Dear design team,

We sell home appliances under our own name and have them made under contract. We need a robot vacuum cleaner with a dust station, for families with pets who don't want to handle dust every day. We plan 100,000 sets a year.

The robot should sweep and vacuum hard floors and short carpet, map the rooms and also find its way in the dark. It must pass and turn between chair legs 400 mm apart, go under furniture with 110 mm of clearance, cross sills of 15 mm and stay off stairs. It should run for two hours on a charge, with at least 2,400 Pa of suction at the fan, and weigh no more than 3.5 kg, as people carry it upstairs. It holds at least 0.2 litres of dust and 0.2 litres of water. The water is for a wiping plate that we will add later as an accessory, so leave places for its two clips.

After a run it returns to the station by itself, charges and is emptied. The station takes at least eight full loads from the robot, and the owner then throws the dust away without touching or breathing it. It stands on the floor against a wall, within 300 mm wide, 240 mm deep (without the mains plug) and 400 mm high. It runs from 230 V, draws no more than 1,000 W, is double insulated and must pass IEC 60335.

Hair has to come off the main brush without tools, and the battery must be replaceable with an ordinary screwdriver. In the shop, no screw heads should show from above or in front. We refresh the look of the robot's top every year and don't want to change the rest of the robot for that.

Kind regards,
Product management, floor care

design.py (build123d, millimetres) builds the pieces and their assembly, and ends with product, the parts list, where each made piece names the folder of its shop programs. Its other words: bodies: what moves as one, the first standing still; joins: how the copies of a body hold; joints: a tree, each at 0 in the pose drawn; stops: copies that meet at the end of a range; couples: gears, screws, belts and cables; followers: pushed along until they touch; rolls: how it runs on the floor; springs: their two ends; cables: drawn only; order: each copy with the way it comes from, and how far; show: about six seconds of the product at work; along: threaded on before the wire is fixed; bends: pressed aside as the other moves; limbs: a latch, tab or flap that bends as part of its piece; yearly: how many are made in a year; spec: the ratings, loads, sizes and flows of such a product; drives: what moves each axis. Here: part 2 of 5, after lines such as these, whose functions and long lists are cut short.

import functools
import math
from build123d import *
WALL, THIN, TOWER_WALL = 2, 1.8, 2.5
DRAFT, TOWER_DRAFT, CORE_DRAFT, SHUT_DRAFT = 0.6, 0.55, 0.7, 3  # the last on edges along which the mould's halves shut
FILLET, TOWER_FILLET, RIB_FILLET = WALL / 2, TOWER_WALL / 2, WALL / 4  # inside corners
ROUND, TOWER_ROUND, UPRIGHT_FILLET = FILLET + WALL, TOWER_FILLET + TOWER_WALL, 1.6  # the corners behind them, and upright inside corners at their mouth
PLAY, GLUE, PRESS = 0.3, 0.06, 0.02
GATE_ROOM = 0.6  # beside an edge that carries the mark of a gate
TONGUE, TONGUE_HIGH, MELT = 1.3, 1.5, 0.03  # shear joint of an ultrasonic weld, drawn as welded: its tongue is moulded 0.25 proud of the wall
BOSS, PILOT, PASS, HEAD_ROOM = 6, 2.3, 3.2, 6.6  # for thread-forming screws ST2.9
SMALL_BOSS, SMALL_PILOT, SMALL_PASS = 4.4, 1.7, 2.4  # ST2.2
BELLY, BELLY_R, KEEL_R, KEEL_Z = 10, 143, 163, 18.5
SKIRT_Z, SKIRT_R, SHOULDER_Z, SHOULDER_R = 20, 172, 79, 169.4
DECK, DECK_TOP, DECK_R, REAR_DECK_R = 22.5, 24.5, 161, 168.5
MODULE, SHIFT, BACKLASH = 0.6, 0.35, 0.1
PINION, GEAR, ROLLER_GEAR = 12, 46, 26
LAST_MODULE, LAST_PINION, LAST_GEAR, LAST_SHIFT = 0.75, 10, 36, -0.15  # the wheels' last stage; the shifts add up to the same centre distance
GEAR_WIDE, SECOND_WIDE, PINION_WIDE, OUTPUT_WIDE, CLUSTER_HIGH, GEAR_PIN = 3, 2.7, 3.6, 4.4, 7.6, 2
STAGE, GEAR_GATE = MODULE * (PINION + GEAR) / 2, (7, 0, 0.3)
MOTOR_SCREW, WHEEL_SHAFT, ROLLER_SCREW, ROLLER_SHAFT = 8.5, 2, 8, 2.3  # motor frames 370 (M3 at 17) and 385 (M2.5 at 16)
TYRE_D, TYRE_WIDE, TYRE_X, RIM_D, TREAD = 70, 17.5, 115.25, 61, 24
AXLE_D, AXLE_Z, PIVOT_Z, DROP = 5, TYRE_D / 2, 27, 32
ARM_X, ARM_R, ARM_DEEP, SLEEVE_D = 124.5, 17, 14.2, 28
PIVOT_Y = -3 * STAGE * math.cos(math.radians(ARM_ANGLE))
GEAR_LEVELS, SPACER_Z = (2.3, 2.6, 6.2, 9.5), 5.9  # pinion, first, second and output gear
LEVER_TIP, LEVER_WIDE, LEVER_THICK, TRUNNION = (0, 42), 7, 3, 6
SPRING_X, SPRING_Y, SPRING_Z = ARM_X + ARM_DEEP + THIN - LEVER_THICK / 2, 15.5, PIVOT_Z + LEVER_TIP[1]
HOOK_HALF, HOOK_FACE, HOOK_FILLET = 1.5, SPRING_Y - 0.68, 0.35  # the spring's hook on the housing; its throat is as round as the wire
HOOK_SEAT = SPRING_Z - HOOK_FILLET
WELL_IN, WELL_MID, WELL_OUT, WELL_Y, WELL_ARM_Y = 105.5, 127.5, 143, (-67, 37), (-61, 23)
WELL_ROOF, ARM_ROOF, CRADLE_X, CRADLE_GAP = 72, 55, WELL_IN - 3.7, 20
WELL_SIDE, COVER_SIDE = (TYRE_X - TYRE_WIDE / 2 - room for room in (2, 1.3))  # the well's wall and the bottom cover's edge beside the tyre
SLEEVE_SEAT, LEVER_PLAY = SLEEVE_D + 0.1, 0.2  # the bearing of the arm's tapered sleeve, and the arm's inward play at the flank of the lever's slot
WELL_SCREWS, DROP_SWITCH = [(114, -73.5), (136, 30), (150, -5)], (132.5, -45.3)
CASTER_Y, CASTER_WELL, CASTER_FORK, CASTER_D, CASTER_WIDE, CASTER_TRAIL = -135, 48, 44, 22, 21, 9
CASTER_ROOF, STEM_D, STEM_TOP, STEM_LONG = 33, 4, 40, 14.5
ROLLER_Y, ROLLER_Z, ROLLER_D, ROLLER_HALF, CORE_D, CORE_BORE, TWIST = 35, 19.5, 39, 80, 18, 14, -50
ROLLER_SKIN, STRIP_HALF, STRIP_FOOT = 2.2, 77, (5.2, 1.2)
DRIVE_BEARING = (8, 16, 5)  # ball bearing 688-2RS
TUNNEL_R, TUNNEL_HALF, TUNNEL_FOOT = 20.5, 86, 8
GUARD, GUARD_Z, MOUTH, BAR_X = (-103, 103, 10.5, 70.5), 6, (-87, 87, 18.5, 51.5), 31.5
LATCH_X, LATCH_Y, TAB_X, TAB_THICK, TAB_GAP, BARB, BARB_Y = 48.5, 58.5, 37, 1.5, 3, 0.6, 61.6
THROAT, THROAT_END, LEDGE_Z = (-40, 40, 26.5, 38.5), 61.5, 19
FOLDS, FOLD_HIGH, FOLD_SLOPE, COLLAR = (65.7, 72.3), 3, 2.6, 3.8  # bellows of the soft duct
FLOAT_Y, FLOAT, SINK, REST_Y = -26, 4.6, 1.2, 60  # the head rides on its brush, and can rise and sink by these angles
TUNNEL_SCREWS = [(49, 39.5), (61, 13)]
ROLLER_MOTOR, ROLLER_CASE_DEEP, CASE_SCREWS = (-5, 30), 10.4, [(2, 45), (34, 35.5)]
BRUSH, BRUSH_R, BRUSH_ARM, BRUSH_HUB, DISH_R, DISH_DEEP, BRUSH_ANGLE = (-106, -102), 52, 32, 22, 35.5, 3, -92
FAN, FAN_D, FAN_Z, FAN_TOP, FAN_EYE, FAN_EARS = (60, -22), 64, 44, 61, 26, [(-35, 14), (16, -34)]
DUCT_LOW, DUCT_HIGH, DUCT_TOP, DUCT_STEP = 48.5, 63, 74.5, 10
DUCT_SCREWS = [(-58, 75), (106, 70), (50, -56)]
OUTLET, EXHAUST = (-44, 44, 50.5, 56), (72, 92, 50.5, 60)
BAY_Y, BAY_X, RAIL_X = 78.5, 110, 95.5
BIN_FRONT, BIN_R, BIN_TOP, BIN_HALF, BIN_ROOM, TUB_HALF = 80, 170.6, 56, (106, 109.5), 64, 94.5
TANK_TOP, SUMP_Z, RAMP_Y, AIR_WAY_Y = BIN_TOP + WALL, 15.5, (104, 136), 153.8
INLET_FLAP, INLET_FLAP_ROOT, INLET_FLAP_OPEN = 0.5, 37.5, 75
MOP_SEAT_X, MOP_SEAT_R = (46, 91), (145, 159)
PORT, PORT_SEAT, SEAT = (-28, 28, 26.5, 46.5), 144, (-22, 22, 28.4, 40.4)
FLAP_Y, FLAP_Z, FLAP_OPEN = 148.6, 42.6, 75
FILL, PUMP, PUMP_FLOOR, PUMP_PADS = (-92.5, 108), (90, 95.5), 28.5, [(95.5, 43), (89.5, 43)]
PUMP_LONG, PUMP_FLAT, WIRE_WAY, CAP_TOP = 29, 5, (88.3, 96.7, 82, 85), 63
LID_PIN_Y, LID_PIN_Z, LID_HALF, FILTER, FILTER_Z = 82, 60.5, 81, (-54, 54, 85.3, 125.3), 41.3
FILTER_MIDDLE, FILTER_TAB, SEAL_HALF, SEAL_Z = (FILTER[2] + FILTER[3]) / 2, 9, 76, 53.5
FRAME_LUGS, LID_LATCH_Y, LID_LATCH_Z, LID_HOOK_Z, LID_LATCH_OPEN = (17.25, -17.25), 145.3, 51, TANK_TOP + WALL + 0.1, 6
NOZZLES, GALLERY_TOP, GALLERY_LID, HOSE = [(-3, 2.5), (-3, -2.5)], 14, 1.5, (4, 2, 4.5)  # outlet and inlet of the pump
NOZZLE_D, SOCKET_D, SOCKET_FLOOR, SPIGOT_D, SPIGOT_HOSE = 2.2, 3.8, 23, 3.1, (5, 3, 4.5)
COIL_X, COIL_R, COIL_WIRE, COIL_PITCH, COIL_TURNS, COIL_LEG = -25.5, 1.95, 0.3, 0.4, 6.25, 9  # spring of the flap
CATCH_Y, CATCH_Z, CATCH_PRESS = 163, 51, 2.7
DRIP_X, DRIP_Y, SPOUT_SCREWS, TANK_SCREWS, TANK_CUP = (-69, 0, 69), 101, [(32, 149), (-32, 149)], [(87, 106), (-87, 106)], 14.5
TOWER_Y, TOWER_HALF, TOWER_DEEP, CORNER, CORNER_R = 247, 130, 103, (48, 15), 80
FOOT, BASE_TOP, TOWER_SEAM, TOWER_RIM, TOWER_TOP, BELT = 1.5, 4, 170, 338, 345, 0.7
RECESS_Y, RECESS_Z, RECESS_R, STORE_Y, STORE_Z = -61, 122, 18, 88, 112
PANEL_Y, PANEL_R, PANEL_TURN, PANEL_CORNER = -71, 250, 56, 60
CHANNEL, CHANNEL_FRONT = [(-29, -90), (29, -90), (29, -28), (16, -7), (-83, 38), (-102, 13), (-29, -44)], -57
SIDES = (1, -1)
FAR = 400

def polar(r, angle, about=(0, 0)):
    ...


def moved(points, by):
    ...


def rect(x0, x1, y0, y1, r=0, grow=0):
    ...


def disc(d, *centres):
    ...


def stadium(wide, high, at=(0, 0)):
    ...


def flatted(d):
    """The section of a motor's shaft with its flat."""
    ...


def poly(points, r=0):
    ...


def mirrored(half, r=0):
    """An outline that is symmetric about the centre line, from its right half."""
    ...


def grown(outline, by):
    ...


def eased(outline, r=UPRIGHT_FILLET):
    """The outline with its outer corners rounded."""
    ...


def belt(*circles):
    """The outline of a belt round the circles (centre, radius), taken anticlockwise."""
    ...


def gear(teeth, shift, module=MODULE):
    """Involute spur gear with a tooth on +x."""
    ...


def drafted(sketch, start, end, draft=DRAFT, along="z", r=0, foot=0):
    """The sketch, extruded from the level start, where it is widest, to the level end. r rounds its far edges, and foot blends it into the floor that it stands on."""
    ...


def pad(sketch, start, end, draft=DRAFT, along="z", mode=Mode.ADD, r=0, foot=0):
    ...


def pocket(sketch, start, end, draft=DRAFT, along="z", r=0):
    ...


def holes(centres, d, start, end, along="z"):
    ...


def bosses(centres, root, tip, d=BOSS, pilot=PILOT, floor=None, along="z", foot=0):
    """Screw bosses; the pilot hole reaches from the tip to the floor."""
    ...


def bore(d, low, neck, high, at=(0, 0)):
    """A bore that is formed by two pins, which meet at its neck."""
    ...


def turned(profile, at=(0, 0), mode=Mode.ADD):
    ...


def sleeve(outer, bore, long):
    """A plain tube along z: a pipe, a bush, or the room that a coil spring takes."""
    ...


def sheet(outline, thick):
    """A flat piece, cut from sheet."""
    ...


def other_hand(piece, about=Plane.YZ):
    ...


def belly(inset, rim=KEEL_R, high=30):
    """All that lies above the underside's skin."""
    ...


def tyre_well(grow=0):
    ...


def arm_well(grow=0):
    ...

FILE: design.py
def make_roller_pinion():
    """Its hub reaches to the motor, so that it is shut in between motor and cover."""
    with BuildPart() as pinion:
        pad(gear(PINION, SHIFT), 0, PINION_WIDE, 0)
        pad(disc(5.4), PINION_WIDE, 8)
        pocket(flatted(ROLLER_SHAFT - PRESS), 0, 8, 0)
    return pinion.part


def cluster_gear(pinion, wide):
    with BuildPart() as cluster:
        pad(gear(GEAR, -SHIFT), 0, wide, 0)
        pocket(disc(22) - disc(10), wide, WALL, 0)
        pad(pinion, wide, CLUSTER_HIGH, 0)
        holes([(0, 0)], GEAR_PIN + 0.15, 0, CLUSTER_HIGH)
    return cluster.part


def make_first_gear():
    return cluster_gear(gear(PINION, SHIFT), GEAR_WIDE)


def make_second_gear():
    return cluster_gear(gear(LAST_PINION, SHIFT, LAST_MODULE), SECOND_WIDE)


def make_output_gear():
    with BuildPart() as wheel:
        pad(gear(LAST_GEAR, LAST_SHIFT, LAST_MODULE), 0, OUTPUT_WIDE, 0)
        pocket(disc(20.5) - disc(10), OUTPUT_WIDE, 2.6, 0)
        holes([(0, 0)], AXLE_D - 0.04, 0, OUTPUT_WIDE)
        pocket(disc(3, GEAR_GATE[:2]), 0, GEAR_GATE[2], 10)  # it sinks the gate's mark clear of the second gear
    return wheel.part


AXLE_HEAD, AXLE_FLATS, AXLE_LONG, AXLE_SET = 3, 7, 29.5, 12.2


def make_axle_spacer():
    return sleeve(6, AXLE_D + 0.2, GEAR_LEVELS[3] - SPACER_Z)


def make_axle():
    with BuildPart() as axle:
        turned([(0, 0), (AXLE_D / 2, 0), (AXLE_D / 2, AXLE_LONG - 0.5), (AXLE_D / 2 - 0.5, AXLE_LONG), (0, AXLE_LONG)])
        with BuildSketch():
            RegularPolygon(AXLE_FLATS / 2, 6, major_radius=False)
        extrude(amount=-AXLE_HEAD)
    return axle.part


def make_wheel():
    """Its z points to the arm."""
    half, rim, seat = TYRE_WIDE / 2, RIM_D / 2, ARM_X - TYRE_X - AXLE_SET
    with BuildPart() as wheel:
        turned([(rim - 1.8, -half), (rim - 0.1, -half), (rim, 0), (rim - 0.1, half), (rim - 1.8, half), (rim - 2, 1), (5.6, 1), (5.5, half - 1.9), (0, half - 1.9), (0, seat - AXLE_HEAD), (5.9, seat - AXLE_HEAD), (6, -1), (rim - 2, -1)])
        for k in range(6):
            pad(Rot(0, 0, k * 60) * rect(5.2, rim - 1, -0.7, 0.7), -1, -half + 3)
        bore(AXLE_D - 0.06, seat, WALL, half - 1.9)
        with BuildSketch() as nest:
            RegularPolygon(AXLE_FLATS / 2 + 0.06, 6, major_radius=False)
        pocket(nest.sketch, seat - AXLE_HEAD, seat)
    return wheel.part


def make_tyre():
    half, r, rim = TYRE_WIDE / 2, TYRE_D / 2, RIM_D / 2
    with BuildPart() as tyre:
        turned([(rim - 0.1, -half), (r - 1.2, -half), (r - 0.4, -half + 1), (r, 0), (r - 0.4, half - 1), (r - 1.2, half), (rim - 0.1, half), (rim, 0)])
        for s in SIDES:
            pocket(Sketch([(Rot(0, 0, (k + s / 4) * 360 / TREAD) * rect(r - 2, r + 2, -1.8, 1.8)).face() for k in range(TREAD)]), s * (half + 1), s * 0.4, 1)
    return tyre.part


def lever_slot():
    """The ends of the lever's slot in the roof of the housing: clear of it with the wheel up, and its stop with the wheel dropped."""
    lean, w, rise = math.atan2(*LEVER_TIP), LEVER_WIDE / 2, ARM_ROOF + WALL - PIVOT_Z
    down = lean + math.radians(DROP)
    return PIVOT_Y + rise * math.tan(lean) - w - 0.5, PIVOT_Y + rise * math.tan(down) + w * math.cos(lean) / math.cos(down)


def housing_notches():
    return drafted(disc(SLEEVE_SEAT, (PIVOT_Y, PIVOT_Z)) + disc(TRUNNION + PLAY, (FLOAT_Y, PIVOT_Z)), WELL_SIDE - 4, WELL_SIDE + 1, 0, "x") + drafted(disc(TRUNNION + PLAY, (PIVOT_Y, PIVOT_Z)), WELL_OUT - 1, WELL_OUT + 4, 0, "x")


def hook_window():
    """The window under the spring's hook; its back lies in the hook's post."""
    low, high, half = ARM_ROOF, SPRING_Z - 2.3, HOOK_HALF + 0.7
    return drafted(rect(SPRING_X - half, SPRING_X + half, SPRING_Y - 3.4, FAR), low, high, SHUT_DRAFT) & drafted(rect(0, FAR, 0, SPRING_Y + 0.8), low, high)


def wheel_arch(grow=0):
    side = poly([(WELL_Y[0] - grow - 1, PIVOT_Z - 9), (WELL_Y[1] + grow + 9, PIVOT_Z - 9), (WELL_Y[1] + grow + 9, 44 + grow), (17 + grow / 2, WELL_ROOF + grow), (-17 - grow / 2, WELL_ROOF + grow), (WELL_Y[0] - grow - 1, 44 + grow)], 6 + grow)
    with BuildPart(mode=Mode.PRIVATE) as arch:
        pad(tyre_well(grow), PIVOT_Z, WELL_ROOF + 5)
        pad(side, 0, FAR, 0, "x", Mode.INTERSECT)
        fillet(arch.edges(Select.NEW), FILLET + grow)
    return arch.part


def make_left_wheel_housing():
    x, y = DROP_SWITCH
    with BuildPart() as housing:
        add(wheel_arch(WALL))
        pad(arm_well(WALL), PIVOT_Z, ARM_ROOF + WALL, r=ROUND)
        fillet(housing.edges(Select.NEW), FILLET)
        pad(disc(7.6, *WELL_SCREWS) + rect(111, 117, -73.5, -68) + rect(133, 139, 24, 30) + rect(144, 150, -8, -2), PIVOT_Z, PIVOT_Z + WALL, 0)
        add(wheel_arch(), mode=Mode.SUBTRACT)
        pocket(arm_well(), PIVOT_Z, ARM_ROOF, r=FILLET)
        add(housing_notches(), mode=Mode.SUBTRACT)
        holes(WELL_SCREWS, PASS, PIVOT_Z, PIVOT_Z + WALL)
        pocket(rect(SPRING_X - LEVER_THICK / 2 - LEVER_PLAY, SPRING_X + 2, *lever_slot()), ARM_ROOF + WALL, ARM_ROOF, 0)
        pad(rect(WELL_MID, WELL_OUT + 1, -1, 1), ARM_ROOF, AXLE_Z + ARM_R - 0.03)  # the rib by which the robot stands on the arm
        # Hook of the spring, over a window, and the hole of the drop switch
        pad(rect(SPRING_X - HOOK_HALF - 1, WELL_OUT + 1, SPRING_Y + 0.5, SPRING_Y + 3) + rect(SPRING_X - 1.1, SPRING_X + 1.1, SPRING_Y + 1, WELL_ARM_Y[1] + 1), ARM_ROOF, SPRING_Z + 2.3)
        pad(rect(SPRING_X - HOOK_HALF, SPRING_X + HOOK_HALF, SPRING_Y - 2.7, SPRING_Y + 1), SPRING_Z - 2.3, HOOK_SEAT, 0)
        pad(rect(SPRING_X - HOOK_HALF, SPRING_X + HOOK_HALF, SPRING_Y - 2.7, HOOK_FACE), HOOK_SEAT, SPRING_Z + 2.3, 0)
        fillet(housing.edges().sort_by_distance((SPRING_X, HOOK_FACE, HOOK_SEAT))[0], HOOK_FILLET)
        add(hook_window(), mode=Mode.SUBTRACT)
        pocket(rect(x - 2.5, x + 2.5, y - 5, y + 5), ARM_ROOF, ARM_ROOF + WALL, 0)
    return housing.part


def make_right_wheel_housing():
    return other_hand(make_left_wheel_housing())


WHEEL_SPRING = (PIVOT_Y + LEVER_TIP[0] + LEVER_WIDE / 2, SPRING_Y)


def make_wheel_spring():
    return sleeve(7, 5.6, WHEEL_SPRING[1] - WHEEL_SPRING[0])


# Robot: caster

def make_caster_fork():
    """Its origin is on the floor, under the stem."""
    r, cheek, roof = CASTER_FORK / 2, CASTER_WIDE / 2 + 0.4, CASTER_D + 1.5
    with BuildPart() as fork:
        for s in SIDES:
            pad(rect(s * cheek, s * (cheek + 2.6), -5, 17), roof, 6.5)
        pad(rect(-cheek - 1, cheek + 1, -5.5, -3.3), roof, 6.5)
        for x in (-6, 0, 6):
            pad(rect(x - 0.9, x + 0.9, -r + 1.5, -4.5), roof, 6.5)
        pad(poly([(-r - 1, 17), (-6, 6.5), (13, 6.5), (r, 14), (r, roof), (-r - 1, roof)]), -r, r, 0, "x", Mode.INTERSECT)
        turned([(0, roof), (r - 1.8, roof), (r - 1.6, 17), (r - 0.1, 17), (r, roof + WALL), (0, roof + WALL)])
        pocket(rect(-cheek + 0.1, cheek - 0.1, 12, r + 1), 17, roof)
        bosses([(0, 0)], roof + WALL, CASTER_ROOF, 9, STEM_D - 0.04, roof + 1.5)
        holes([(CASTER_TRAIL, CASTER_D / 2)], 2.96, -r, r, "x")
    return fork.part


def make_caster_roller():
    r, half = CASTER_D / 2, CASTER_WIDE / 2
    with BuildPart() as roller:
        with BuildSketch(Plane.XZ):
            with BuildLine():
                ThreePointArc((r - 3, -half), (r, 0), (r - 3, half))
                Polyline((r - 3, half), (1.68, half), (1.57, 0), (1.68, -half), (r - 3, -half))
            make_face()
        revolve(axis=Axis.Z)
        for s in SIDES:
            turned([(3.2, s * half), (r - 4.1, s * half), (r - 4.25, s * 1), (3.35, s * 1)], mode=Mode.SUBTRACT)
    return roller.part


STEM_PROFILE = [(0, -STEM_LONG), (STEM_D / 2 - 0.4, -STEM_LONG), (STEM_D / 2, -STEM_LONG + 0.4), (STEM_D / 2, 0), (3.5, 0), (3.5, 1.2), (3.1, 1.6), (0, 1.6)]


def make_caster_stem():
    with BuildPart() as stem:
        turned(STEM_PROFILE)
    return stem.part


# Robot: main roller

ROLLER = (ROLLER_Y, ROLLER_Z)
ROLLER_CLUSTER = polar(STAGE, 5, ROLLER_MOTOR)


def idler_centre():
    first, second, span = MODULE * (PINION + ROLLER_GEAR) / 2 + MODULE * SHIFT, MODULE * ROLLER_GEAR, math.dist(ROLLER_CLUSTER, ROLLER)
    line = math.atan2(ROLLER_Z - ROLLER_CLUSTER[1], ROLLER_Y - ROLLER_CLUSTER[0])
    return polar(first, math.degrees(line - math.acos((first ** 2 + span ** 2 - second ** 2) / (2 * first * span))), ROLLER_CLUSTER)


IDLER, IDLER_PIN = idler_centre(), 3
MOTOR_SCREWS = [polar(ROLLER_SCREW, a, ROLLER_MOTOR) for a in (95, 275)]


def tunnel(r, foot=TUNNEL_FOOT):
    """Section of the roller's chamber: a half round on walls that open toward the floor."""
    lean = 1.5
    sides = [polar(r, a, ROLLER) for a in (lean, 180 - lean)]
    spread = (sides[0][1] - foot) * math.tan(math.radians(lean))
    with BuildSketch() as section:
        with BuildLine():
            CenterArc(ROLLER, r, lean, 180 - 2 * lean)
            Polyline(sides[1], (sides[1][0] - spread, foot), (sides[0][0] + spread, foot), sides[0])
        make_face()
    return section.sketch


def throat_bore():
    return drafted(rect(*THROAT, 2), THROAT_END, ROLLER_Y, DRAFT, "y")


def make_roller_housing():
    half, foot = TUNNEL_HALF, TUNNEL_FOOT
    with BuildPart() as housing:
        pad(tunnel(TUNNEL_R + WALL), -half, half, 0, "x")
        pad(rect(*THROAT, 4.4, WALL + 0.4), ROLLER_Y, THROAT_END, DRAFT, "y")
        fillet(housing.edges(Select.NEW), FILLET)
        for s in SIDES:
            pad(rect(s * LATCH_X, s * half, ROLLER_Y + TUNNEL_R, GUARD[3] - 0.5), foot, foot + WALL, 0)
            pad(rect(s * (TAB_X + PLAY), s * (LATCH_X + 1), ROLLER_Y + TUNNEL_R, BARB_Y + 0.2), foot, foot + WALL, 0)  # ledge for the guard's latch
        fillet(housing.edges().filter_by(Axis.X).filter_by_position(Axis.Z, foot + 1, foot + WALL + 1).group_by(Axis.Y)[0], FILLET)
        for s in SIDES:
            pad(rect(s * LATCH_X, s * (LATCH_X + 2.4), ROLLER_Y + TUNNEL_R, GUARD[3] - 0.5), foot + WALL, LEDGE_Z)
            pad(rect(s * BAR_X - 3, s * BAR_X + 3, GUARD[2] + 1.2, ROLLER_Y - TUNNEL_R), foot, LEDGE_Z + 0.4)  # ledge for the guard's front detent
            pocket(poly([(GUARD[2] + 1, LEDGE_Z - 0.65), (GUARD[2] + 2, LEDGE_Z + 0.35), (GUARD[2] + 2, LEDGE_Z + 1), (GUARD[2] + 1, LEDGE_Z + 1)]), s * BAR_X - 4, s * BAR_X + 4, 0, "x")
            for y, z in TUNNEL_SCREWS:
                pad(rect(s * (half - 7), s * (half + 1), y - 2.4, y + 2.4), max(z - 9, foot + WALL), z + 2.3)
        pad(rect(-half, half, 0, FAR), foot, FAR, 0, mode=Mode.INTERSECT)
        pocket(tunnel(TUNNEL_R), -half, half, 0, "x")
        add(throat_bore(), mode=Mode.SUBTRACT)
        for s in SIDES:
            holes(TUNNEL_SCREWS, SMALL_PILOT, s * half, s * (half - 6), "x")
    return housing.part


def end_wall():
    return tunnel(TUNNEL_R + WALL) + disc(6, *TUNNEL_SCREWS) + poly([(50, TUNNEL_FOOT), (REST_Y + 5, TUNNEL_FOOT), (REST_Y + 5, 32), (50, 38)])


def rest_stub(s):
    """The stub on which the floating housing lies on the chassis when the floor falls away."""
    at = (REST_Y, DECK_TOP + 3 + (REST_Y - FLOAT_Y) * math.sin(math.radians(SINK)))
    pad(disc(6.4, at), s * (TUNNEL_HALF + WALL), s * (WELL_IN + 2), DRAFT, "x")
    pocket(disc(2.9, at), s * TUNNEL_HALF, s * WELL_IN, DRAFT, "x")


def trunnion(s, start):
    at = (FLOAT_Y, PIVOT_Z)
    pad(disc(8.6, at), s * start, s * (WELL_IN - 4), DRAFT, "x")
    pad(disc(TRUNNION, at), s * (WELL_IN - 4), s * (WELL_IN - 0.3), DRAFT, "x")
    pocket(disc(2.9, at), s * (start - WALL), s * (WELL_IN - 0.3), DRAFT, "x")


def cap_hood(r):
    """The hood over the bearing cap; its lower edges rise toward the tip."""
    start, tip = TUNNEL_HALF, TUNNEL_HALF + WALL + 12
    return drafted(tunnel(r, 0), start, tip, DRAFT, "x") & drafted(rect(0, FAR, TUNNEL_FOOT, FAR), start, tip, SHUT_DRAFT, "x")


def make_roller_end_plate():
    face = TUNNEL_HALF + WALL
    with BuildPart() as plate:
        pad(end_wall() + belt(((FLOAT_Y, PIVOT_Z), 5.5), ((18, 25), 9)), TUNNEL_HALF, face, 0, "x")
        add(cap_hood(10.8))
        pocket(tunnel(8.6, 0), TUNNEL_HALF, face + 12, DRAFT, "x")
        trunnion(1, face)
        rest_stub(1)
        holes(TUNNEL_SCREWS, SMALL_PASS, TUNNEL_HALF, face, "x")
    return plate.part


def gear_case_outline(inset=0):
    return belt((ROLLER_MOTOR, 14 - inset), (ROLLER_CLUSTER, ARM_R - inset)) + belt((ROLLER_CLUSTER, ARM_R - 1 - inset), (IDLER, 11.2 - inset), (ROLLER, 11.2 - inset))

def make_roller_gear_case():
    face, rim = -TUNNEL_HALF - WALL, -TUNNEL_HALF - ROLLER_CASE_DEEP
    with BuildPart() as case:
        pad(end_wall() + disc(SMALL_BOSS + 0.6, *CASE_SCREWS), -TUNNEL_HALF, face, 0, "x")
        pad(gear_case_outline(), -TUNNEL_HALF, rim, 1, "x")
        pocket(gear_case_outline(THIN), rim, face, 1, "x", THIN / 2)
        bosses(CASE_SCREWS, face, rim, SMALL_BOSS, SMALL_PILOT, along="x")
        bosses([ROLLER_CLUSTER], face, face - 0.3, 5, GEAR_PIN - 0.01, face + 1, "x")  # the cover holds the pin's other end
        pad(disc(6, IDLER), -TUNNEL_HALF, -TUNNEL_HALF + 4.4, DRAFT, "x")
        bosses([IDLER], face, face - 0.2, 5.6, IDLER_PIN - 0.03, -TUNNEL_HALF + 3.3, "x")
        # Seat of the drive's sealed bearing, behind a lip that keeps hair from it
        _, seat, wide = DRIVE_BEARING
        pad(disc(seat + 3.6, ROLLER), -TUNNEL_HALF, face + wide + 1, DRAFT, "x")
        holes([ROLLER], seat - 0.09, face, face + wide, "x")
        holes([ROLLER], seat - 4, face, face + wide + 1, "x")
        holes([ROLLER_MOTOR], 10.1, -TUNNEL_HALF, face, "x")
        holes(MOTOR_SCREWS, 2.7, -TUNNEL_HALF, face, "x")
        holes(TUNNEL_SCREWS, SMALL_PASS, -TUNNEL_HALF, face, "x")
        rest_stub(-1)
    return case.part


def make_roller_gear_cover():
    rim = TUNNEL_HALF + ROLLER_CASE_DEEP
    with BuildPart() as cover:
        pad(gear_case_outline(0.1) + disc(SMALL_BOSS + 0.6, *CASE_SCREWS) + belt(((FLOAT_Y, PIVOT_Z), 5.5), (ROLLER_MOTOR, 11)), -rim, -rim - THIN, 0, "x")
        trunnion(-1, rim + THIN)
        pad(disc(5, ROLLER_CLUSTER), -rim - THIN, -rim - 3.8, DRAFT, "x")
        holes([ROLLER_CLUSTER], GEAR_PIN + 0.05, -rim, -rim - 2.7, "x")
        pad(disc(2.4, polar(6.3, math.degrees(math.atan2(IDLER[1] - ROLLER_CLUSTER[1], IDLER[0] - ROLLER_CLUSTER[0])), IDLER)), -rim, -rim + 3.8, DRAFT, "x")
        bosses([ROLLER], -rim, -rim + 3.7, 7.6, 4.2, -rim - THIN, "x")
        holes([ROLLER_MOTOR], 5.4, -rim, -rim - 0.4, "x")  # clears the mark of the pinion's gate
        holes(CASE_SCREWS, SMALL_PASS, -rim, -rim - THIN, "x")
    return cover.part


def make_idler_gear():
    with BuildPart() as idler:
        pad(gear(ROLLER_GEAR, 0), 0, 4, 0)
        pocket(disc(11) - disc(6.4), 4, 2.2, 0)
        holes([(0, 0)], IDLER_PIN + 0.15, 0, 4)
    return idler.part


DOG = 5.4  # across the flats of the roller's square drive


def make_roller_gear():
    journal, _, wide = DRIVE_BEARING
    with BuildPart() as drive:
        pad(gear(ROLLER_GEAR, 0), 0, 4, 0)
        pad(disc(journal + 1.8), 0, -0.4, 0)
        pad(disc(journal + 0.08), -0.4, -wide - 1.6, 0)
        pad(rect(-DOG / 2, DOG / 2, -DOG / 2, DOG / 2, 0.8), -wide - 1.6, -wide - 5.2)
        pad(disc(4), 4, 9.5)
        pocket(disc(2.8), -wide - 5.2, 3)
    return drive.part


def make_roller_core():
    return sleeve(CORE_D, CORE_BORE, 2 * ROLLER_HALF)


def roller_plug(*hub):
    """The end of the roller: a spigot in the core and a flange, with the hub's profile from the flange's face round to the spigot's bore."""
    turned([(CORE_BORE / 2 - 1.8, -8), (CORE_BORE / 2 - 0.1, -8), (CORE_BORE / 2, 0), (CORE_D / 2 + ROLLER_SKIN, 0), (CORE_D / 2 + ROLLER_SKIN, 1.5), *hub])


def make_roller_drive_end():
    with BuildPart() as end:
        roller_plug((0, 1.5), (0, -4.5), (CORE_BORE / 2 - 1.9, -4.5))
        pocket(rect(-DOG / 2, DOG / 2, -DOG / 2, DOG / 2, 0.8, 0.15), 1.5, -2.7)
    return end.part


def make_roller_idle_end():
    with BuildPart() as end:
        roller_plug((6.6, 1.5), (6.5, 5.5), (0, 5.5), (0, 3.5), (4.5, 3.5), (4.6, -0.5), (CORE_BORE / 2 - 1.9, -0.5))
        pad(disc(6), 5.5, 7, 0)
        pad(disc(4.08), 7, 12, 0)
        pocket(disc(1.6), 3.5, 8)
    return end.part


def make_bearing_cap():  # seat for ball bearing 624
    with BuildPart() as cap:
        pad(Pos(-ROLLER_Y, -ROLLER_Z) * tunnel(8.4, ROLLER_Z - 8.4), 0, 8)
        holes([(0, 0)], 12.91, 0, 5.5)
        holes([(0, 0)], 9, 5.5, 6.5)
    return cap.part


def chevron(section, long=ROLLER_HALF):
    """A section that winds from both ends of the roller to its middle, along z."""
    half = Solid.extrude_linear_with_rotation((Rot(0, 0, -TWIST / 2) * section).face(), (0, 0, 0), (0, 0, long), TWIST * long / ROLLER_HALF)
    return Part([half, half.mirror(Plane.XY)])


def foot_strip(grow=0):
    wide, thick = STRIP_FOOT
    return disc(CORE_D + 2 * (thick + grow)) & rect(0, CORE_D, -wide / 2 - grow, wide / 2 + grow)


def make_roller_blade():
    """A sleeve that is moulded onto the core, with two blades and two T-slots for the bristle strips; hoops close the slots' ends."""
    r = CORE_D / 2
    slot = foot_strip(0.05) - rect(-1, r - 1, -r, r) + rect(r, r + 2 * ROLLER_SKIN, -1.8, 1.8)
    with BuildPart() as blade:
        pad(disc(CORE_D + 2 * ROLLER_SKIN), -ROLLER_HALF, ROLLER_HALF, 0)
        for a in (0, 180):
            add(chevron(Rot(0, 0, a) * rect(r + 1, ROLLER_D / 2, -0.7, 0.7)))
            add(chevron(Rot(0, 0, a + 90) * slot, STRIP_HALF + 0.2), mode=Mode.SUBTRACT)
        holes([(0, 0)], CORE_D, -ROLLER_HALF, ROLLER_HALF)
        for s in SIDES:
            pocket(disc(2 * ROLLER_D) - disc(CORE_D + 2 * ROLLER_SKIN + 0.6), s * (BAR_X - 1.5), s * (BAR_X + 1.5), 0)
    return blade.part


def make_bristle_strip():
    pitch = BAR_X / 6
    with BuildPart() as strip:
        add(chevron(foot_strip() - disc(CORE_D), STRIP_HALF))
        tufts = [k * pitch for k in range(-14, 15) if abs(k) != 6]
        add([Solid.make_cone(1.4, 2.4, ROLLER_D / 2 - CORE_D / 2 - 0.45, Plane((*polar(CORE_D / 2 + 0.5, a), z), z_dir=(*polar(1, a), 0))) for z in tufts for a in [TWIST * (abs(z) / ROLLER_HALF - 0.5)]])
    return strip.part


def detent_window(s):
    """The window under the nose of a front detent; its front lies in the detent's arm."""
    low, high = GUARD_Z, LEDGE_Z - 0.5
    return drafted(rect(s * BAR_X - 2.9, s * BAR_X + 2.9, 0, GUARD[2] + 2.6), low, high, SHUT_DRAFT) & drafted(rect(-FAR, FAR, GUARD[2] + 0.95, FAR), low, high)


def hairpin(s, inset=0):
    """A latch above the guard's plate; with an inset, the gap between its legs."""
    low, high = TUNNEL_FOOT, LEDGE_Z - inset
    return drafted(rect(s * (TAB_X - 2 * TAB_THICK - TAB_GAP + inset), s * (TAB_X - inset), 0, FAR), low, high) & drafted(rect(-FAR, FAR, LATCH_Y, GUARD[3] - 0.2), low, high, SHUT_DRAFT)


def make_roller_guard():
    top, root, rear = TUNNEL_FOOT, TAB_X - 2 * TAB_THICK - TAB_GAP, GUARD[3] - 0.2
    with BuildPart() as guard:
        pad(rect(*GUARD, 1.5), GUARD_Z, top, 0)
        pocket(rect(*MOUTH, 1), GUARD_Z, top, 0)
        pocket(rect(MOUTH[0] + 1.5, MOUTH[1] - 1.5, GUARD[2] - 1, MOUTH[2] + 1), GUARD_Z, GUARD_Z + 0.4, 0)
        pocket(poly([(GUARD[2], GUARD_Z), (GUARD[2] + 5, GUARD_Z), (GUARD[2], GUARD_Z + 1)]), GUARD[0], GUARD[1], 0, "x")
        for s in SIDES:
            pad(rect(s * BAR_X - 0.7, s * BAR_X + 0.7, MOUTH[2] - 2, MOUTH[3] + 0.5), GUARD_Z, GUARD_Z + 1.4, 0)
            pad(rect(s * 95.5, s * 100.5, 34, 54, 1), GUARD_Z, GUARD_Z - 3, 10)
            # Front detent: a snap arm whose ramps let it in and out, over a window
            pad(rect(s * BAR_X - 3, s * BAR_X + 3, GUARD[2] - 0.3, GUARD[2] + 1.2), top, LEDGE_Z + 2.5)
            add(detent_window(s), mode=Mode.SUBTRACT)
            pad(poly([(GUARD[2] + 0.5, LEDGE_Z - 0.5), (GUARD[2] + 1.1, LEDGE_Z - 0.5), (GUARD[2] + 1.9, LEDGE_Z + 0.3), (GUARD[2] + 1.9, LEDGE_Z + 0.7), (GUARD[2] + 0.9, LEDGE_Z + 2.5), (GUARD[2] + 0.5, LEDGE_Z + 2.5)]), s * BAR_X - 2.2, s * BAR_X + 2.2, 0, "x")
            # Latch: a hairpin spring whose free leg ends as a tab in the finger hole. Pinching both tabs toward the middle draws their barbs off the housing's ledges.
            pocket(rect(s * (root + TAB_THICK), s * LATCH_X, LATCH_Y - 0.5, FAR), GUARD_Z, top, 0)
            add(hairpin(s) - hairpin(s, TAB_THICK))
            pad(rect(s * (TAB_X - TAB_THICK), s * TAB_X, LATCH_Y, rear), top, GUARD_Z - 1)
            tip, low = TAB_X + PLAY + BARB, top + WALL
            pad(poly([(s * x, z) for x, z in ((TAB_X - 0.5, low), (tip, low), (tip, low + 0.6), (TAB_X - 0.2, low + 3), (TAB_X - 0.5, low + 3))]), LATCH_Y + 0.4, BARB_Y, 0, "y")
            # Stop behind the housing's rear wall, which keeps the front detent on its ledge
            pad(poly(moved([(0, 0), (2, 0), (2, 3), (0.8, 3), (0, 1.5)], (ROLLER_Y + TUNNEL_R + WALL + 0.4, top))), s * 12, s * 18, 0, "x")
        # Saddle and stop of the bearing cap
        pad(rect(89, 91, ROLLER_Y - 6, ROLLER_Y + 6), top, ROLLER_Z - 8.4)
        pad(rect(94.7, 96.7, ROLLER_Y - 6, ROLLER_Y + 6), top, ROLLER_Z - 3)
    return guard.part


LIP_SECTION = [(0, 0), (4.5, 0), (4.5, -1), (1.8, -1), (0, -5), (-0.9, -5), (0, -1)]


def make_guard_lip():
    with BuildPart() as lip:
        pad(poly(LIP_SECTION), MOUTH[0], MOUTH[1], 0, "x")
    return lip.part


def throat_ring(grow):
    return rect(*THROAT, 2 + grow, grow)


def bellows(wall, end):
    """The folded skin that stands wall outside the throat's bore, from the throat's end back."""
    crest = 0.15 + 0.3 * wall
    folds = [(y + dy, grow) for y in FOLDS for dy, grow in ((-crest - FOLD_SLOPE, 0), (-crest, FOLD_HIGH), (crest, FOLD_HIGH), (crest + FOLD_SLOPE, 0))]
    with BuildPart(mode=Mode.PRIVATE) as skin:
        loft([Plane.XZ.offset(-y) * throat_ring(grow + wall) for y, grow in [(THROAT_END, 0), *folds, (end, 0)]], ruled=True)
    return skin.part


def soft_duct_room():
    return drafted(throat_ring(WALL), THROAT_END - COLLAR, THROAT_END, 0, "y") + bellows(0, BIN_FRONT + 0.5)


def make_soft_duct():
    """A bellows of two folds, which lets the roller housing float; its collar grips the throat and its flange seals on the bin."""
    with BuildPart() as duct:
        add(bellows(1, BAY_Y))
        pad(throat_ring(WALL + 1.2), THROAT_END - COLLAR, THROAT_END + 1, 0, "y")
        pad(throat_ring(WALL), BAY_Y, BIN_FRONT + 0.5, 0, "y")
        add(soft_duct_room(), mode=Mode.SUBTRACT)
    return duct.part


# Robot: side brush, with its origin on the floor

def brush_band(r0, r1, half):
    """A band that follows the droop of the arms, whose tips press on the floor."""
    z = lambda r: 0.3 + (BRUSH_R - r) * 0.26
    return [(r0, z(r0) - half), (r1, z(r1) - half), (r1, z(r1) + half), (r0, z(r0) + half)]


def make_brush_tuft():
    with BuildPart() as tuft:
        turned(brush_band(BRUSH_ARM - 6, BRUSH_R, 0.5))
        pad(poly([(BRUSH_ARM - 5, -1.2), (BRUSH_ARM, -1.2), (BRUSH_R + 1, -2.4), (BRUSH_R + 1, 2.4), (BRUSH_ARM, 1.2), (BRUSH_ARM - 5, 1.2)]), -1, 20, 0, mode=Mode.INTERSECT)
    return tuft.part


def make_side_brush():
    r = BRUSH_HUB / 2
    with BuildPart() as brush:
        turned(brush_band(r - 1.5, BRUSH_ARM, 1.3))
        pad(Sketch() + [Rot(0, 0, a) * rect(0, BRUSH_R, -2.2, 2.2) for a in (0, 120, 240)], 0, 20, 0, mode=Mode.INTERSECT)
        turned([(1.6, 11), (3.1, 11), (3.2, 8.3), (r - 4, 8.3), (r, 10.9), (r - 0.1, 16.5), (r - 1.9, 16.5), (r - 2.1, 12.2), (5.1, 11.2), (5, 16.5), (1.6, 16.5)])
        pocket(rect(-2.55, 2.55, -2.55, 2.55, 0.5), 16.5, 12.8)
        add([make_brush_tuft().rotate(Axis.Z, a) for a in (0, 120, 240)], mode=Mode.SUBTRACT)
    return brush.part


# Robot: air path, all

def duct_plan(inset=0):
    low = poly([(40, DUCT_STEP), (100, DUCT_STEP), (100, BAY_Y), (-50, BAY_Y), (-50, 46), (40, 46)], 4)
    return grown(low, -inset) if inset else low, rect(40, 88, -46, DUCT_STEP + 12, 8 - inset, -inset)


def exhaust_notch():
    return drafted(rect(94, 105, 35, 63), DUCT_TOP, DUCT_LOW + WALL, SHUT_DRAFT)


def make_air_duct():
    (low, high), (low_room, high_room) = duct_plan(), duct_plan(WALL)
    with BuildPart() as duct:
        pad(low, DUCT_TOP, DUCT_LOW)
        pad(high, DUCT_TOP, DUCT_HIGH, r=ROUND)
        for ear, root in zip(DUCT_SCREWS, ((-46, 72), (96, 70), (52, -42))):
            pad(belt((ear, 3.4), (root, 5)), DUCT_TOP - WALL, DUCT_TOP, 0)
        pocket(eased(low_room - rect(68, 70, -FAR, FAR)), DUCT_TOP, DUCT_LOW + WALL, r=FILLET)
        for window, y in ((OUTLET, BAY_Y), (EXHAUST, DUCT_STEP)):  # the floor runs out level through the windows
            pocket(low_room & rect(window[0] - 0.5, window[1] + 0.5, y - 6, y + 6), DUCT_TOP, DUCT_LOW + WALL)
        pocket(eased(high_room - rect(68, FAR, DUCT_STEP, FAR)), DUCT_TOP, DUCT_HIGH + WALL, r=FILLET)
        add(exhaust_notch(), mode=Mode.SUBTRACT)
        holes([FAN], FAN_EYE, DUCT_HIGH, DUCT_HIGH + WALL)
        pocket(rect(*OUTLET, 1), BAY_Y, BAY_Y - 4, 0, "y")
        pocket(rect(*EXHAUST, 1), DUCT_STEP, DUCT_STEP + 4, 0, "y")
        holes(DUCT_SCREWS, PASS, DUCT_TOP - WALL, DUCT_TOP)
    return duct.part


def make_duct_lid():
    (low, high), (low_room, _) = duct_plan(), duct_plan(WALL + 0.2)
    with BuildPart() as lid:
        pad(low + high, DUCT_TOP, DUCT_TOP + THIN, 0)
        for side in (rect(-FAR, 0, -FAR, FAR), rect(70.2, FAR, -FAR, 44)):
            rim = eased(low_room & side)
            pad(rim - grown(rim, -1.4), DUCT_TOP, DUCT_TOP - 1.5, 0)
    return lid.part


def make_fan_seal():
    return sheet(disc(FAN_EYE + 12) - disc(FAN_EYE), 3)


def make_outlet_seal():
    return sheet(rect(*OUTLET, 2, 3) - rect(*OUTLET, 1), 2.5)


# Robot: bin and tank

def bin_plan(inset=0):
    outline = mirrored([(BIN_HALF[0], BIN_FRONT), (BIN_HALF[1] + 3.3, 180)]) & disc(2 * BIN_R)
    return grown(outline, -inset) if inset else outline


def chamber_plan(grow=0):
    outline = mirrored([(78, BIN_FRONT + WALL), (78, 110), (60, 135), (30, PORT_SEAT - WALL)], 3)
    return grown(outline, grow) if grow else outline


def port_bore():
    with BuildPart(mode=Mode.PRIVATE) as bore:
        pad(rect(*PORT, 1.5), BIN_R + 1, PORT_SEAT, DRAFT, "y")
        pad(rect(*SEAT, 2), PORT_SEAT, PORT_SEAT - 5, 0, "y")
        for s in SIDES:
            pocket(rect(s * (PORT[1] - 1.7), s * (PORT[1] + 1), FLAP_Z - 1.2, FLAP_Z + 1.2), PORT_SEAT, FLAP_Y - 1.4, DRAFT, "y")
    return bore.part


def bin_notches():
    """The notches in the bin's rim: for the catch, and for the air outlet."""
    return [drafted(rect(-12.6, 12.6, CATCH_Y, FAR / 2), BIN_TOP, PORT[3] + THIN, SHUT_DRAFT), drafted(rect(*OUTLET[:2], BIN_FRONT - 1, BIN_FRONT + 3), BIN_TOP, OUTLET[2], SHUT_DRAFT)]


def tank_plans(inset=0):
    """The two halves of the water tank, which lie to each side of the dust chamber and the port's tunnel."""
    tunnel_plan = rect(PORT[0] - WALL, PORT[1] + WALL, PORT_SEAT - 4, FAR, 0, inset)
    return eased(bin_plan(WALL + inset) - chamber_plan(THIN + inset) - tunnel_plan - rect(-78, 78, 0, 100) - rect(*WIRE_WAY, 0, 1.5 + inset), UPRIGHT_FILLET - inset)


def air_way(grow=0):
    """The passage over the port's tunnel by which air leaves the far half of the tank as it is filled."""
    return rect(PORT[0] - 5, PORT[1] + 5, AIR_WAY_Y - 1 - grow, AIR_WAY_Y + 1 + grow)


def over_ramp(lift):
    """All that lies above the sump's floor, which rises to the emptying port."""
    side = [(BIN_FRONT, SUMP_Z), (RAMP_Y[0], SUMP_Z), (RAMP_Y[1], DECK_TOP), (BIN_R, DECK_TOP), (BIN_R, BIN_TOP), (BIN_FRONT, BIN_TOP)]
    return drafted(poly(moved(side, (0, lift)), 2), -BAY_X, BAY_X, 0, "x")


def sump(inset, top):
    """The hollow under the dust chamber, from the level top down to its ramp."""
    plan = mirrored([(72, BIN_FRONT + 3.5), (72, 108), (56, 130), (28, 137)], 5)
    with BuildPart(mode=Mode.PRIVATE) as hollow:
        pad(grown(plan, -inset) if inset else plan, top + 4, SUMP_Z - 1)
        add(over_ramp(inset), mode=Mode.INTERSECT)
        fillet(hollow.edges(Select.NEW), FILLET + THIN - inset)
        pocket(rect(-FAR, FAR, -FAR, FAR), top, BIN_TOP, 0)
    return hollow.part


def bin_windows():
    """Openings in the front wall: the dust's inlet, and the holes for the pump's leads behind their pads."""
    return rect(*THROAT, 2) + disc(1.6, *PUMP_PADS)


def make_bin():
    floor, shelf = DECK_TOP + WALL, PORT[3] + THIN
    with BuildPart() as tub:
        pad(bin_plan(), BIN_TOP, DECK_TOP)
        add(sump(0, DECK_TOP + 1))
        pad(tub_plan(WALL - MELT) - tub_plan(WALL + TONGUE), DECK_TOP, DECK_TOP - TONGUE_HIGH, 0)
        pocket(tank_plans(), BIN_TOP, floor, r=FILLET)
        pocket(chamber_plan(), BIN_TOP, floor, r=FILLET)
        pocket(chamber_plan() & rect(THROAT[0] - 4, THROAT[1] + 4, BIN_FRONT, RAMP_Y[0]), BIN_TOP, floor)  # the inlet flap's seat is flat to the floor
        pocket(rect(*WIRE_WAY, 0.8), BIN_TOP, floor)
        add(sump(THIN, floor + 1), mode=Mode.SUBTRACT)
        pocket(eased((bin_plan(WALL) & rect(PORT[0] + 0.5, PORT[1] - 0.5, PORT_SEAT, FAR)) - air_way(1.5)), BIN_TOP, shelf, r=FILLET)
        pocket(air_way(), BIN_TOP, shelf, r=RIB_FILLET)
        add(bin_notches(), mode=Mode.SUBTRACT)
        for s in SIDES:
            pocket(rect(s * 82, s * 91.1, 88, 102.2, 2) + rect(s * 82, s * 90, 112, 124, 2), DECK_TOP, floor, 0)
        bosses(TANK_SCREWS, DECK_TOP, TANK_CUP, SMALL_BOSS, SMALL_PILOT, DECK_TOP - 2)
        pad(disc(3, (0, CATCH_Y - 1)), shelf, shelf + 2, 0)
        add(port_bore(), mode=Mode.SUBTRACT)
        pocket(bin_windows(), BIN_FRONT - 1, BIN_FRONT + 3, 0, "y")
    return tub.part


def make_inlet_flap():
    """It hangs over the inlet by its top edge; the fan's air lifts it, and throws the stream down across the sump."""
    return sheet(rect(THROAT[0] - 3, THROAT[1] + 3, THROAT[2] + 0.3, THROAT[3] + 6, 1), INLET_FLAP)


def tub_plan(inset=0):
    return rect(-TUB_HALF + inset, TUB_HALF - inset, BIN_FRONT + 0.4 + inset, FAR, max(3 - inset, 0)) & disc(2 * (BIN_R - 0.4 - inset))


HOSES = moved(NOZZLES, PUMP)


def gallery(r):
    """The passage from under the pump's outlet along the drip holes."""
    first, last = (DRIP_X[2], DRIP_Y), (DRIP_X[0], DRIP_Y)
    return belt((HOSES[0], r), (first, r)) + belt((first, r), (last, r))


def make_gallery_lid():
    r, tip = SPIGOT_D / 2, GALLERY_LID + 4.2
    with BuildPart() as lid:
        pad(gallery(2.7), 0, GALLERY_LID, 0)
        pad(gallery(1.2 + MELT), 0, -0.8, 0)  # tongue of the weld
        turned([(0, GALLERY_LID), (r + 0.04, GALLERY_LID), (r, tip - 0.5), (r - 0.15, tip), (0, tip)], HOSES[0])
        holes(HOSES[:1], 1, 0, tip)
        holes(HOSES[:1], 2 * (1.2 + MELT) + 0.6, -0.8, 0)
    return lid.part


def make_tank_floor():
    with BuildPart() as room:
        pad(eased(tub_plan(WALL)), DECK_TOP, BELLY)
        add(belly(WALL, SKIRT_R), mode=Mode.INTERSECT)
        fillet(room.edges(Select.NEW), FILLET)
    with BuildPart() as tub:
        add(drafted(tub_plan(), DECK_TOP, BELLY) & belly(0, SKIRT_R))
        add(room.part, mode=Mode.SUBTRACT)
        # Seats for the clips of the mop plate, an accessory that is fitted only for wiping
        for s in SIDES:
            seat = (disc(2 * MOP_SEAT_R[1]) - disc(2 * MOP_SEAT_R[0])) & rect(s * MOP_SEAT_X[0], s * MOP_SEAT_X[1], 0, FAR)
            add(drafted(seat - disc(3, polar(sum(MOP_SEAT_R) / 2 + 3, 90 - s * 27)), BELLY, DECK, 0) - belly(0.6, SKIRT_R), mode=Mode.SUBTRACT)
        # Gallery that shares the pumped water among the drip holes
        pad(gallery(2.7) - gallery(1.2), BELLY + WALL, GALLERY_TOP, 0)
        holes([(x, DRIP_Y) for x in DRIP_X], 1, BELLY, BELLY + WALL)
        # Cups of the two tank screws, whose collars are welded round the bin's bosses with the floor, and bosses of the port cover
        pad(disc(8.4, *TANK_SCREWS), BELLY + WALL, TANK_CUP + TONGUE_HIGH)
        holes(TANK_SCREWS, SMALL_BOSS - MELT, TANK_CUP, TANK_CUP + TONGUE_HIGH)
        pocket(disc(5, *TANK_SCREWS), BELLY, TANK_CUP - THIN, 0)
        holes(TANK_SCREWS, SMALL_PASS, BELLY, TANK_CUP)
        add(drafted(disc(SMALL_BOSS + 0.4, *SPOUT_SCREWS), BELLY, DECK + 0.5) & belly(1))
        holes(SPOUT_SCREWS, SMALL_PILOT, BELLY, DECK - 1)
    return tub.part


def make_port_cover():
    plan = mirrored([(43, 141), (35, 165)], 2)
    with BuildPart() as cover:
        pad(plan, KEEL_Z, BELLY - 1.2, 1)
        pocket(grown(plan, -1.6), KEEL_Z, BELLY + 0.6, 1)
        pad(disc(7.4, *SPOUT_SCREWS), BELLY, KEEL_Z)
        add(belly(-0.04, SKIRT_R), mode=Mode.SUBTRACT)
        pocket(disc(4.6, *SPOUT_SCREWS), BELLY - 1.2, BELLY + 0.6, 0)
        holes(SPOUT_SCREWS, SMALL_PASS, BELLY - 2, KEEL_Z)
        for k in range(6):
            pocket(rect(-20 + k * 6.8, -14.8 + k * 6.8, 145, 151) + rect(-25 + k * 8.6, -18 + k * 8.6, 157.5, 160), BELLY - 1.2, BELLY + 0.6, 0)
    return cover.part


def latch_flanks(front, rear, end):
    """The width of the lid's latch, from the tank top's underside up or down to the level end."""
    return drafted(rect(-5.1, 5.1, LID_LATCH_Y + front, LID_LATCH_Y + rear), BIN_TOP, end, SHUT_DRAFT)


def lid_latch():
    """A spring that hangs from the tank top in a U and hooks over the lid's edge."""
    y, low, hook = LID_LATCH_Y, LID_LATCH_Z, LID_HOOK_Z
    side = poly([(y + 0.1, low - 1.5), (y + 5.2, low - 1.5), (y + 5.3, BIN_TOP + 0.5), (y + 3.8, BIN_TOP + 0.5), (y + 3.7, low), (y + 1.5, low), (y + 1.35, hook + 2.5), (y + 0.4, hook + 2.5), (y - 0.8, hook + 0.5), (y - 0.8, hook), (y - 0.02, hook)])
    return drafted(side, -6, 6, 0, "x") & (latch_flanks(-5, 9, hook + 3) + latch_flanks(-5, 9, low - 2))


def lid_rim(outer, inner):
    """A band round the dust chamber's mouth, open along the hinge."""
    return (chamber_plan(outer) - chamber_plan(inner)) & rect(-FAR, FAR, LID_PIN_Y + 1, FAR)


def make_tank_top():
    r, seat, pipe_end, well = SOCKET_D / 2, SPIGOT_HOSE[0] / 2 - 0.1, GALLERY_TOP + GALLERY_LID + PLAY, PUMP_FLOOR - THIN
    mouth = [(r + 0.05, PUMP_FLOOR - 0.6), (r + 0.35, PUMP_FLOOR), (0, PUMP_FLOOR)]
    with BuildPart() as top:
        pad(bin_plan(), BIN_TOP, TANK_TOP, 0)
        pad(tank_plans(-MELT) + air_way(MELT) - tank_plans(TONGUE), BIN_TOP, BIN_TOP - TONGUE_HIGH, 0)  # the weld's tongue, unbroken round both halves and along the air way
        pocket(chamber_plan() + stadium(13, 24, FILL) + rect(*WIRE_WAY, 1, -0.3), BIN_TOP, TANK_TOP, 0)
        pocket(lid_rim(2.4, -1), TANK_TOP, TANK_TOP - 1, 0)
        pocket(rect(-8.3, 8.3, CATCH_Y - 4.8, FAR) + rect(-5.6, 5.6, LID_LATCH_Y - 1.3, LID_LATCH_Y + 3.8), BIN_TOP, TANK_TOP, 0)
        add(lid_latch())
        # Dry well of the pump, with crush ribs and a flat that turns its nozzles to their sockets
        pad(disc(16.4, PUMP), BIN_TOP, well)
        pocket(disc(13, PUMP) & rect(0, PUMP[0] + PUMP_FLAT + 0.5, 0, FAR), TANK_TOP, PUMP_FLOOR)
        for a in (60, 180, 300):
            pad(Pos(*PUMP) * Rot(0, 0, a) * poly([(6.01, 0), (6.7, -0.7), (6.7, 0.7)]), PUMP_FLOOR, TANK_TOP - 1, 0)
        # Under it two rigid pipes: one slides by a funnel over the gallery's spigot as the tank is closed, the other dips to the tank's floor
        pad(disc(2 * seat + 2.8, HOSES[0]), well, pipe_end)
        pad(disc(SOCKET_D + 2.6, HOSES[1]), well, SOCKET_FLOOR - 1.5)
        pad(disc(4.2, HOSES[1]), SOCKET_FLOOR - 1.5, BELLY + WALL + 1)
        turned([(0, pipe_end), (seat + 0.4, pipe_end), (seat + 0.04, pipe_end + 1.2), (seat, pipe_end + 4.6), (r, SOCKET_FLOOR), *mouth], HOSES[0], Mode.SUBTRACT)
        turned([(0, BELLY), (0.95, BELLY), (0.8, SOCKET_FLOOR), (r, SOCKET_FLOOR), *mouth], HOSES[1], Mode.SUBTRACT)
        for s in SIDES:
            pad(rect(s * (LID_HALF + PLAY), s * (LID_HALF + 4.5), BIN_FRONT, LID_PIN_Y + 2.6), TANK_TOP, LID_PIN_Z + 2.4)
        holes([(LID_PIN_Y, LID_PIN_Z)], GEAR_PIN - PRESS, -BIN_HALF[0], BIN_HALF[0], "x")
    return top.part


def make_pump_cap():
    """It shuts the pump's well and the way of its leads against rinsing water."""
    plan = lambda inset: disc(16.6 - 2 * inset, PUMP) + rect(WIRE_WAY[0] - 1.6, WIRE_WAY[1] + 1.6, BIN_FRONT + 0.4, PUMP[1], 2 - inset, -inset)
    with BuildPart() as cap:
        pad(plan(0), TANK_TOP, CAP_TOP)
        pocket(plan(1.4), TANK_TOP, CAP_TOP - 1.4)
    return cap.part


def make_bin_lid_gasket():
    return sheet(lid_rim(2.2, 0.1), 1.5)


def lug_windows():
    return Sketch() + [rect(x - 4.3, x + 4.3, FILTER_Z - THIN, FILTER_Z - 0.1) for x in FRAME_LUGS]


def make_bin_lid():
    box, mouth = rect(*FILTER, 2), FILTER_Z - THIN - 1.5
    with BuildPart() as lid:
        pad(chamber_plan(3) & rect(-LID_HALF, LID_HALF, LID_PIN_Y, FAR), TANK_TOP, TANK_TOP + WALL, 0)
        pad(grown(box, THIN), TANK_TOP, mouth, foot=FILLET)
        pad(rect(-SEAL_HALF, SEAL_HALF, FILTER[2] - THIN, FILTER[2] - 0.1), TANK_TOP, SEAL_Z)  # it backs the seal along the hinge
        pocket(box, mouth, TANK_TOP, r=FILLET)
        pocket(rect(FILTER[0] - 3, FILTER[1] + 3, FILTER_MIDDLE - 8, FILTER_MIDDLE + 8), mouth, FILTER_Z + 0.8)  # notches for the tabs of frame and filter
        pocket(lug_windows(), BIN_FRONT, PORT_SEAT, 0, "y")
        for x in (-48, -16, 16, 48):
            pad(rect(x - 0.7, x + 0.7, FILTER[2] + 8, FILTER[3] + 0.5), TANK_TOP, FILTER_Z + 8, foot=RIB_FILLET)
        pocket(rect(*OUTLET, 1), BIN_FRONT, FILTER[2] + 1, 0, "y")
        for s in SIDES:
            pad(disc(4.6, (LID_PIN_Y, LID_PIN_Z)), s * (LID_HALF - 7), s * LID_HALF, 0, "x")
            holes([(LID_PIN_Y, LID_PIN_Z)], GEAR_PIN + 0.2, s * (LID_HALF - 6), s * LID_HALF, "x")
    return lid.part


def make_filter_seal():
    """It closes the gap between the lid's outlet and the bin's, and the lid's edge along its hinge."""
    return sheet(rect(OUTLET[0] - 3, OUTLET[1] + 3, OUTLET[2] - 3, TANK_TOP - 1, 1) + rect(-SEAL_HALF, SEAL_HALF, SEAL_Z, TANK_TOP - 0.1, 1) - rect(*OUTLET, 1), 2.2)


def make_mesh_frame():
    low, high = FILTER_Z - THIN, FILTER_Z - 0.2
    with BuildPart() as frame:
        pad(rect(*FILTER, 2, -0.15) + rect(0, FILTER[1] + FILTER_TAB, FILTER_MIDDLE - 7, FILTER_MIDDLE + 7, 2), low, high, 0)
        # The lugs have a ramp on each side, so that a pull on the tab frees them
        for x in FRAME_LUGS:
            lug = [(0.15, low), (-0.6, low + 0.5), (-0.6, low + 0.8), (0.15, high)]
            pad(poly([(FILTER[2] + y, z) for y, z in lug] + [(FILTER[3] - y, z) for y, z in lug[::-1]]), x - 4, x + 4, 0, "x")
        for x in (-34.5, 0, 34.5):
            pocket(rect(x - 15.5, x + 15.5, FILTER[2] + 4, FILTER[3] - 4, 1), FILTER_Z - THIN, FILTER_Z, 0)
    return frame.part


def make_fill_plug():
    with BuildPart() as plug:
        pad(stadium(16, 30), 0, 1.6, 0)
        pad(stadium(13.5, 24.5), 0, -4, 0)
        pocket(stadium(9, 20), -4, 0)
        holes([(0, 0)], 0.8, 0, 1.6)  # vent
    return plug.part


def thumb_hollow():
    return drafted(rect(-8.1, 8.1, 2, 10.5), 7, 2.8, DRAFT, "y")


def make_bin_catch():
    """Its origin is under the middle of its hook."""
    high = BIN_TOP - CATCH_Z
    with BuildPart() as catch:
        pad(mirrored([(14, -6), (14, 4.6), (12, 4.6), (12, 6.8)]), 0, high)
        pad(rect(-8, 8, -4.5, 4.5), high, BIN_ROOM + 2.2 - CATCH_Z)
        pocket(poly([(-5, BIN_ROOM - 1 - CATCH_Z), (3.6, BIN_ROOM + 2.3 - CATCH_Z), (-5, BIN_ROOM + 3 - CATCH_Z)]), -9, 9, 0, "x")
        pocket(rect(-6.2, 6.2, -3.3, 1.3, 1), 0, 9.5)
        add(thumb_hollow(), mode=Mode.SUBTRACT)
        for s in SIDES:
            pocket(rect(s * 9.6, s * 12.2, -4.2, 3), 0, high - THIN)
    return catch.part


def make_catch_spring():
    return sleeve(4.2, 3.4, CATCH_Z + 9.5 - PORT[3] - THIN)


def frame_room():
    """It is open below, so that dirt meets no step."""
    return drafted(rect(*PORT[:2], PORT[2] - 5, PORT[3], 1, -1.5), BIN_R + 1, PORT_SEAT, DRAFT, "y")


def frame_sole():
    """All that lies above the lower edges of the port frame, which rise inward."""
    return drafted(rect(-FAR, FAR, PORT[2] + GATE_ROOM, FAR), BIN_R - 3, PORT_SEAT, SHUT_DRAFT, "y")


def flap_slots():
    return drafted(rect(-FAR, FAR, FLAP_Z - 1.6, FLAP_Z + 1.6), PORT_SEAT, FLAP_Y + 1.35, SHUT_DRAFT, "y")


def make_port_frame():
    with BuildPart() as frame:
        pad(rect(*PORT, 1.5, -GLUE), BIN_R + 1, PORT_SEAT, DRAFT, "y")
        add(frame_sole(), mode=Mode.INTERSECT)
        add([frame_room(), flap_slots()], mode=Mode.SUBTRACT)
    return frame.part


def make_emptying_flap():
    """Its origin is on its hinge; it hangs down along -y, and z points out of the bin."""
    seat, low = PORT_SEAT + 1 - FLAP_Y, SEAT[2] - 1 - FLAP_Z
    with BuildPart() as flap:
        pad(rect(-25, 25, low, -1.3, 1), seat, seat + 1.5, 0)
        pad(poly([(-4, seat + 0.5), (-1.4, seat + 0.5), (-1.4, seat + 1.3), (0.8, -0.8), (-0.8, 0.8), (-4, seat + 1.5)]), COIL_X + 2.9, -COIL_X - 2.9, 0, "x")
        pad(disc(2.5), -PORT[1] + 0.5, PORT[1] - 0.5, 0, "x")
    return flap.part


def make_flap_seal():
    return sheet(rect(SEAT[0] - 3.5, SEAT[1] + 3.5, SEAT[2] - 1.5, SEAT[3] + 3, 1) - rect(*SEAT, 2), 1)


def make_flap_spring():
    high = COIL_PITCH * COIL_TURNS
    with BuildPart() as spring:
        add(sleeve(2 * COIL_R + COIL_WIRE, 2 * COIL_R - COIL_WIRE, high + COIL_WIRE).moved(Pos(0, 0, -COIL_WIRE / 2)))
        pad(disc(COIL_WIRE - 0.02, (COIL_R, 0)), 0, COIL_LEG, 0, "x")
        pad(disc(COIL_WIRE - 0.02, (-COIL_R, high)), 0, -COIL_LEG, 0, "y")
    return spring.part

# Tower

def oval(grow=0):
    """The tower's plan: four corner arcs, joined by flatter arcs at the front, back and sides."""
    (cx, cy), r = CORNER, CORNER_R + grow
    across, deep = TOWER_HALF - CORNER_R, TOWER_DEEP - CORNER_R
    side, face = (cy ** 2 + (across - cx) ** 2) / (2 * (across - cx)), (cx ** 2 + (deep - cy) ** 2) / (2 * (deep - cy))
    first, second = math.degrees(math.asin(cy / side)), math.degrees(math.acos(cx / face))
    a, b, c = (polar(r, turn, CORNER) for turn in (first, (first + second) / 2, second))
    with BuildSketch() as plan:
        with BuildLine():
            for s in SIDES:
                ThreePointArc((s * a[0], -a[1]), (s * (TOWER_HALF + grow), 0), (s * a[0], a[1]))
                ThreePointArc((-c[0], s * c[1]), (0, s * (TOWER_DEEP + grow)), (c[0], s * c[1]))
                for t in SIDES:
                    ThreePointArc(*((s * x, t * y) for x, y in (a, b, c)))
        make_face()
    return plan.sketch


def tower_body(inset, end, r=0):
    """The tower's skin from the seam, where it is widest, up or down to the level end."""
    return drafted(oval(BELT - inset), TOWER_SEAM, end, TOWER_DRAFT, r=r)


def recess(grow=0):
    """The docking recess, which rounds into its ceiling."""
    back, top, r = RECESS_Y + grow, RECESS_Z + grow, RECESS_R + grow
    with BuildSketch() as side:
        Polygon((-FAR, -10), (back + 1.2, -10), (back - 0.2, top), (-FAR, top + 5), align=None)
        fillet(side.vertices().group_by(Axis.Y)[-2], r)
    return drafted(side.sketch, -FAR / 2, FAR / 2, 0, "x")


def store_plan(grow=0):
    return grown(mirrored([(56, STORE_Y), (88, STORE_Y + 26)], 4), grow) if grow else mirrored([(56, STORE_Y), (88, STORE_Y + 26)], 4)


def panel_plan(inset=0):
    """The dock panel: hollow in the middle for the robot's tail, and rounded into the tower's sides."""
    turn = math.degrees(math.asin(PANEL_TURN / PANEL_R))
    hollow = (0, PANEL_Y - PANEL_R)
    corner = polar(PANEL_R + PANEL_CORNER, 90 - turn, hollow)
    arc = [polar(PANEL_CORNER - inset, a, corner) for a in (270 - turn, 290, 330)]
    with BuildSketch() as plan:
        with BuildLine():
            ThreePointArc((-arc[0][0], arc[0][1]), (0, PANEL_Y + inset), arc[0])
            for s in SIDES:
                ThreePointArc(*((s * x, y) for x, y in arc))
            Polyline(arc[2], (arc[2][0], 0), (-arc[2][0], 0), (-arc[2][0], arc[2][1]))
        make_face()
    return plan.sketch


def channel_plan(grow=0):
    outline = poly(CHANNEL, 12) & rect(-FAR, FAR, CHANNEL_FRONT, FAR)
    return grown(outline, grow) if grow else outline
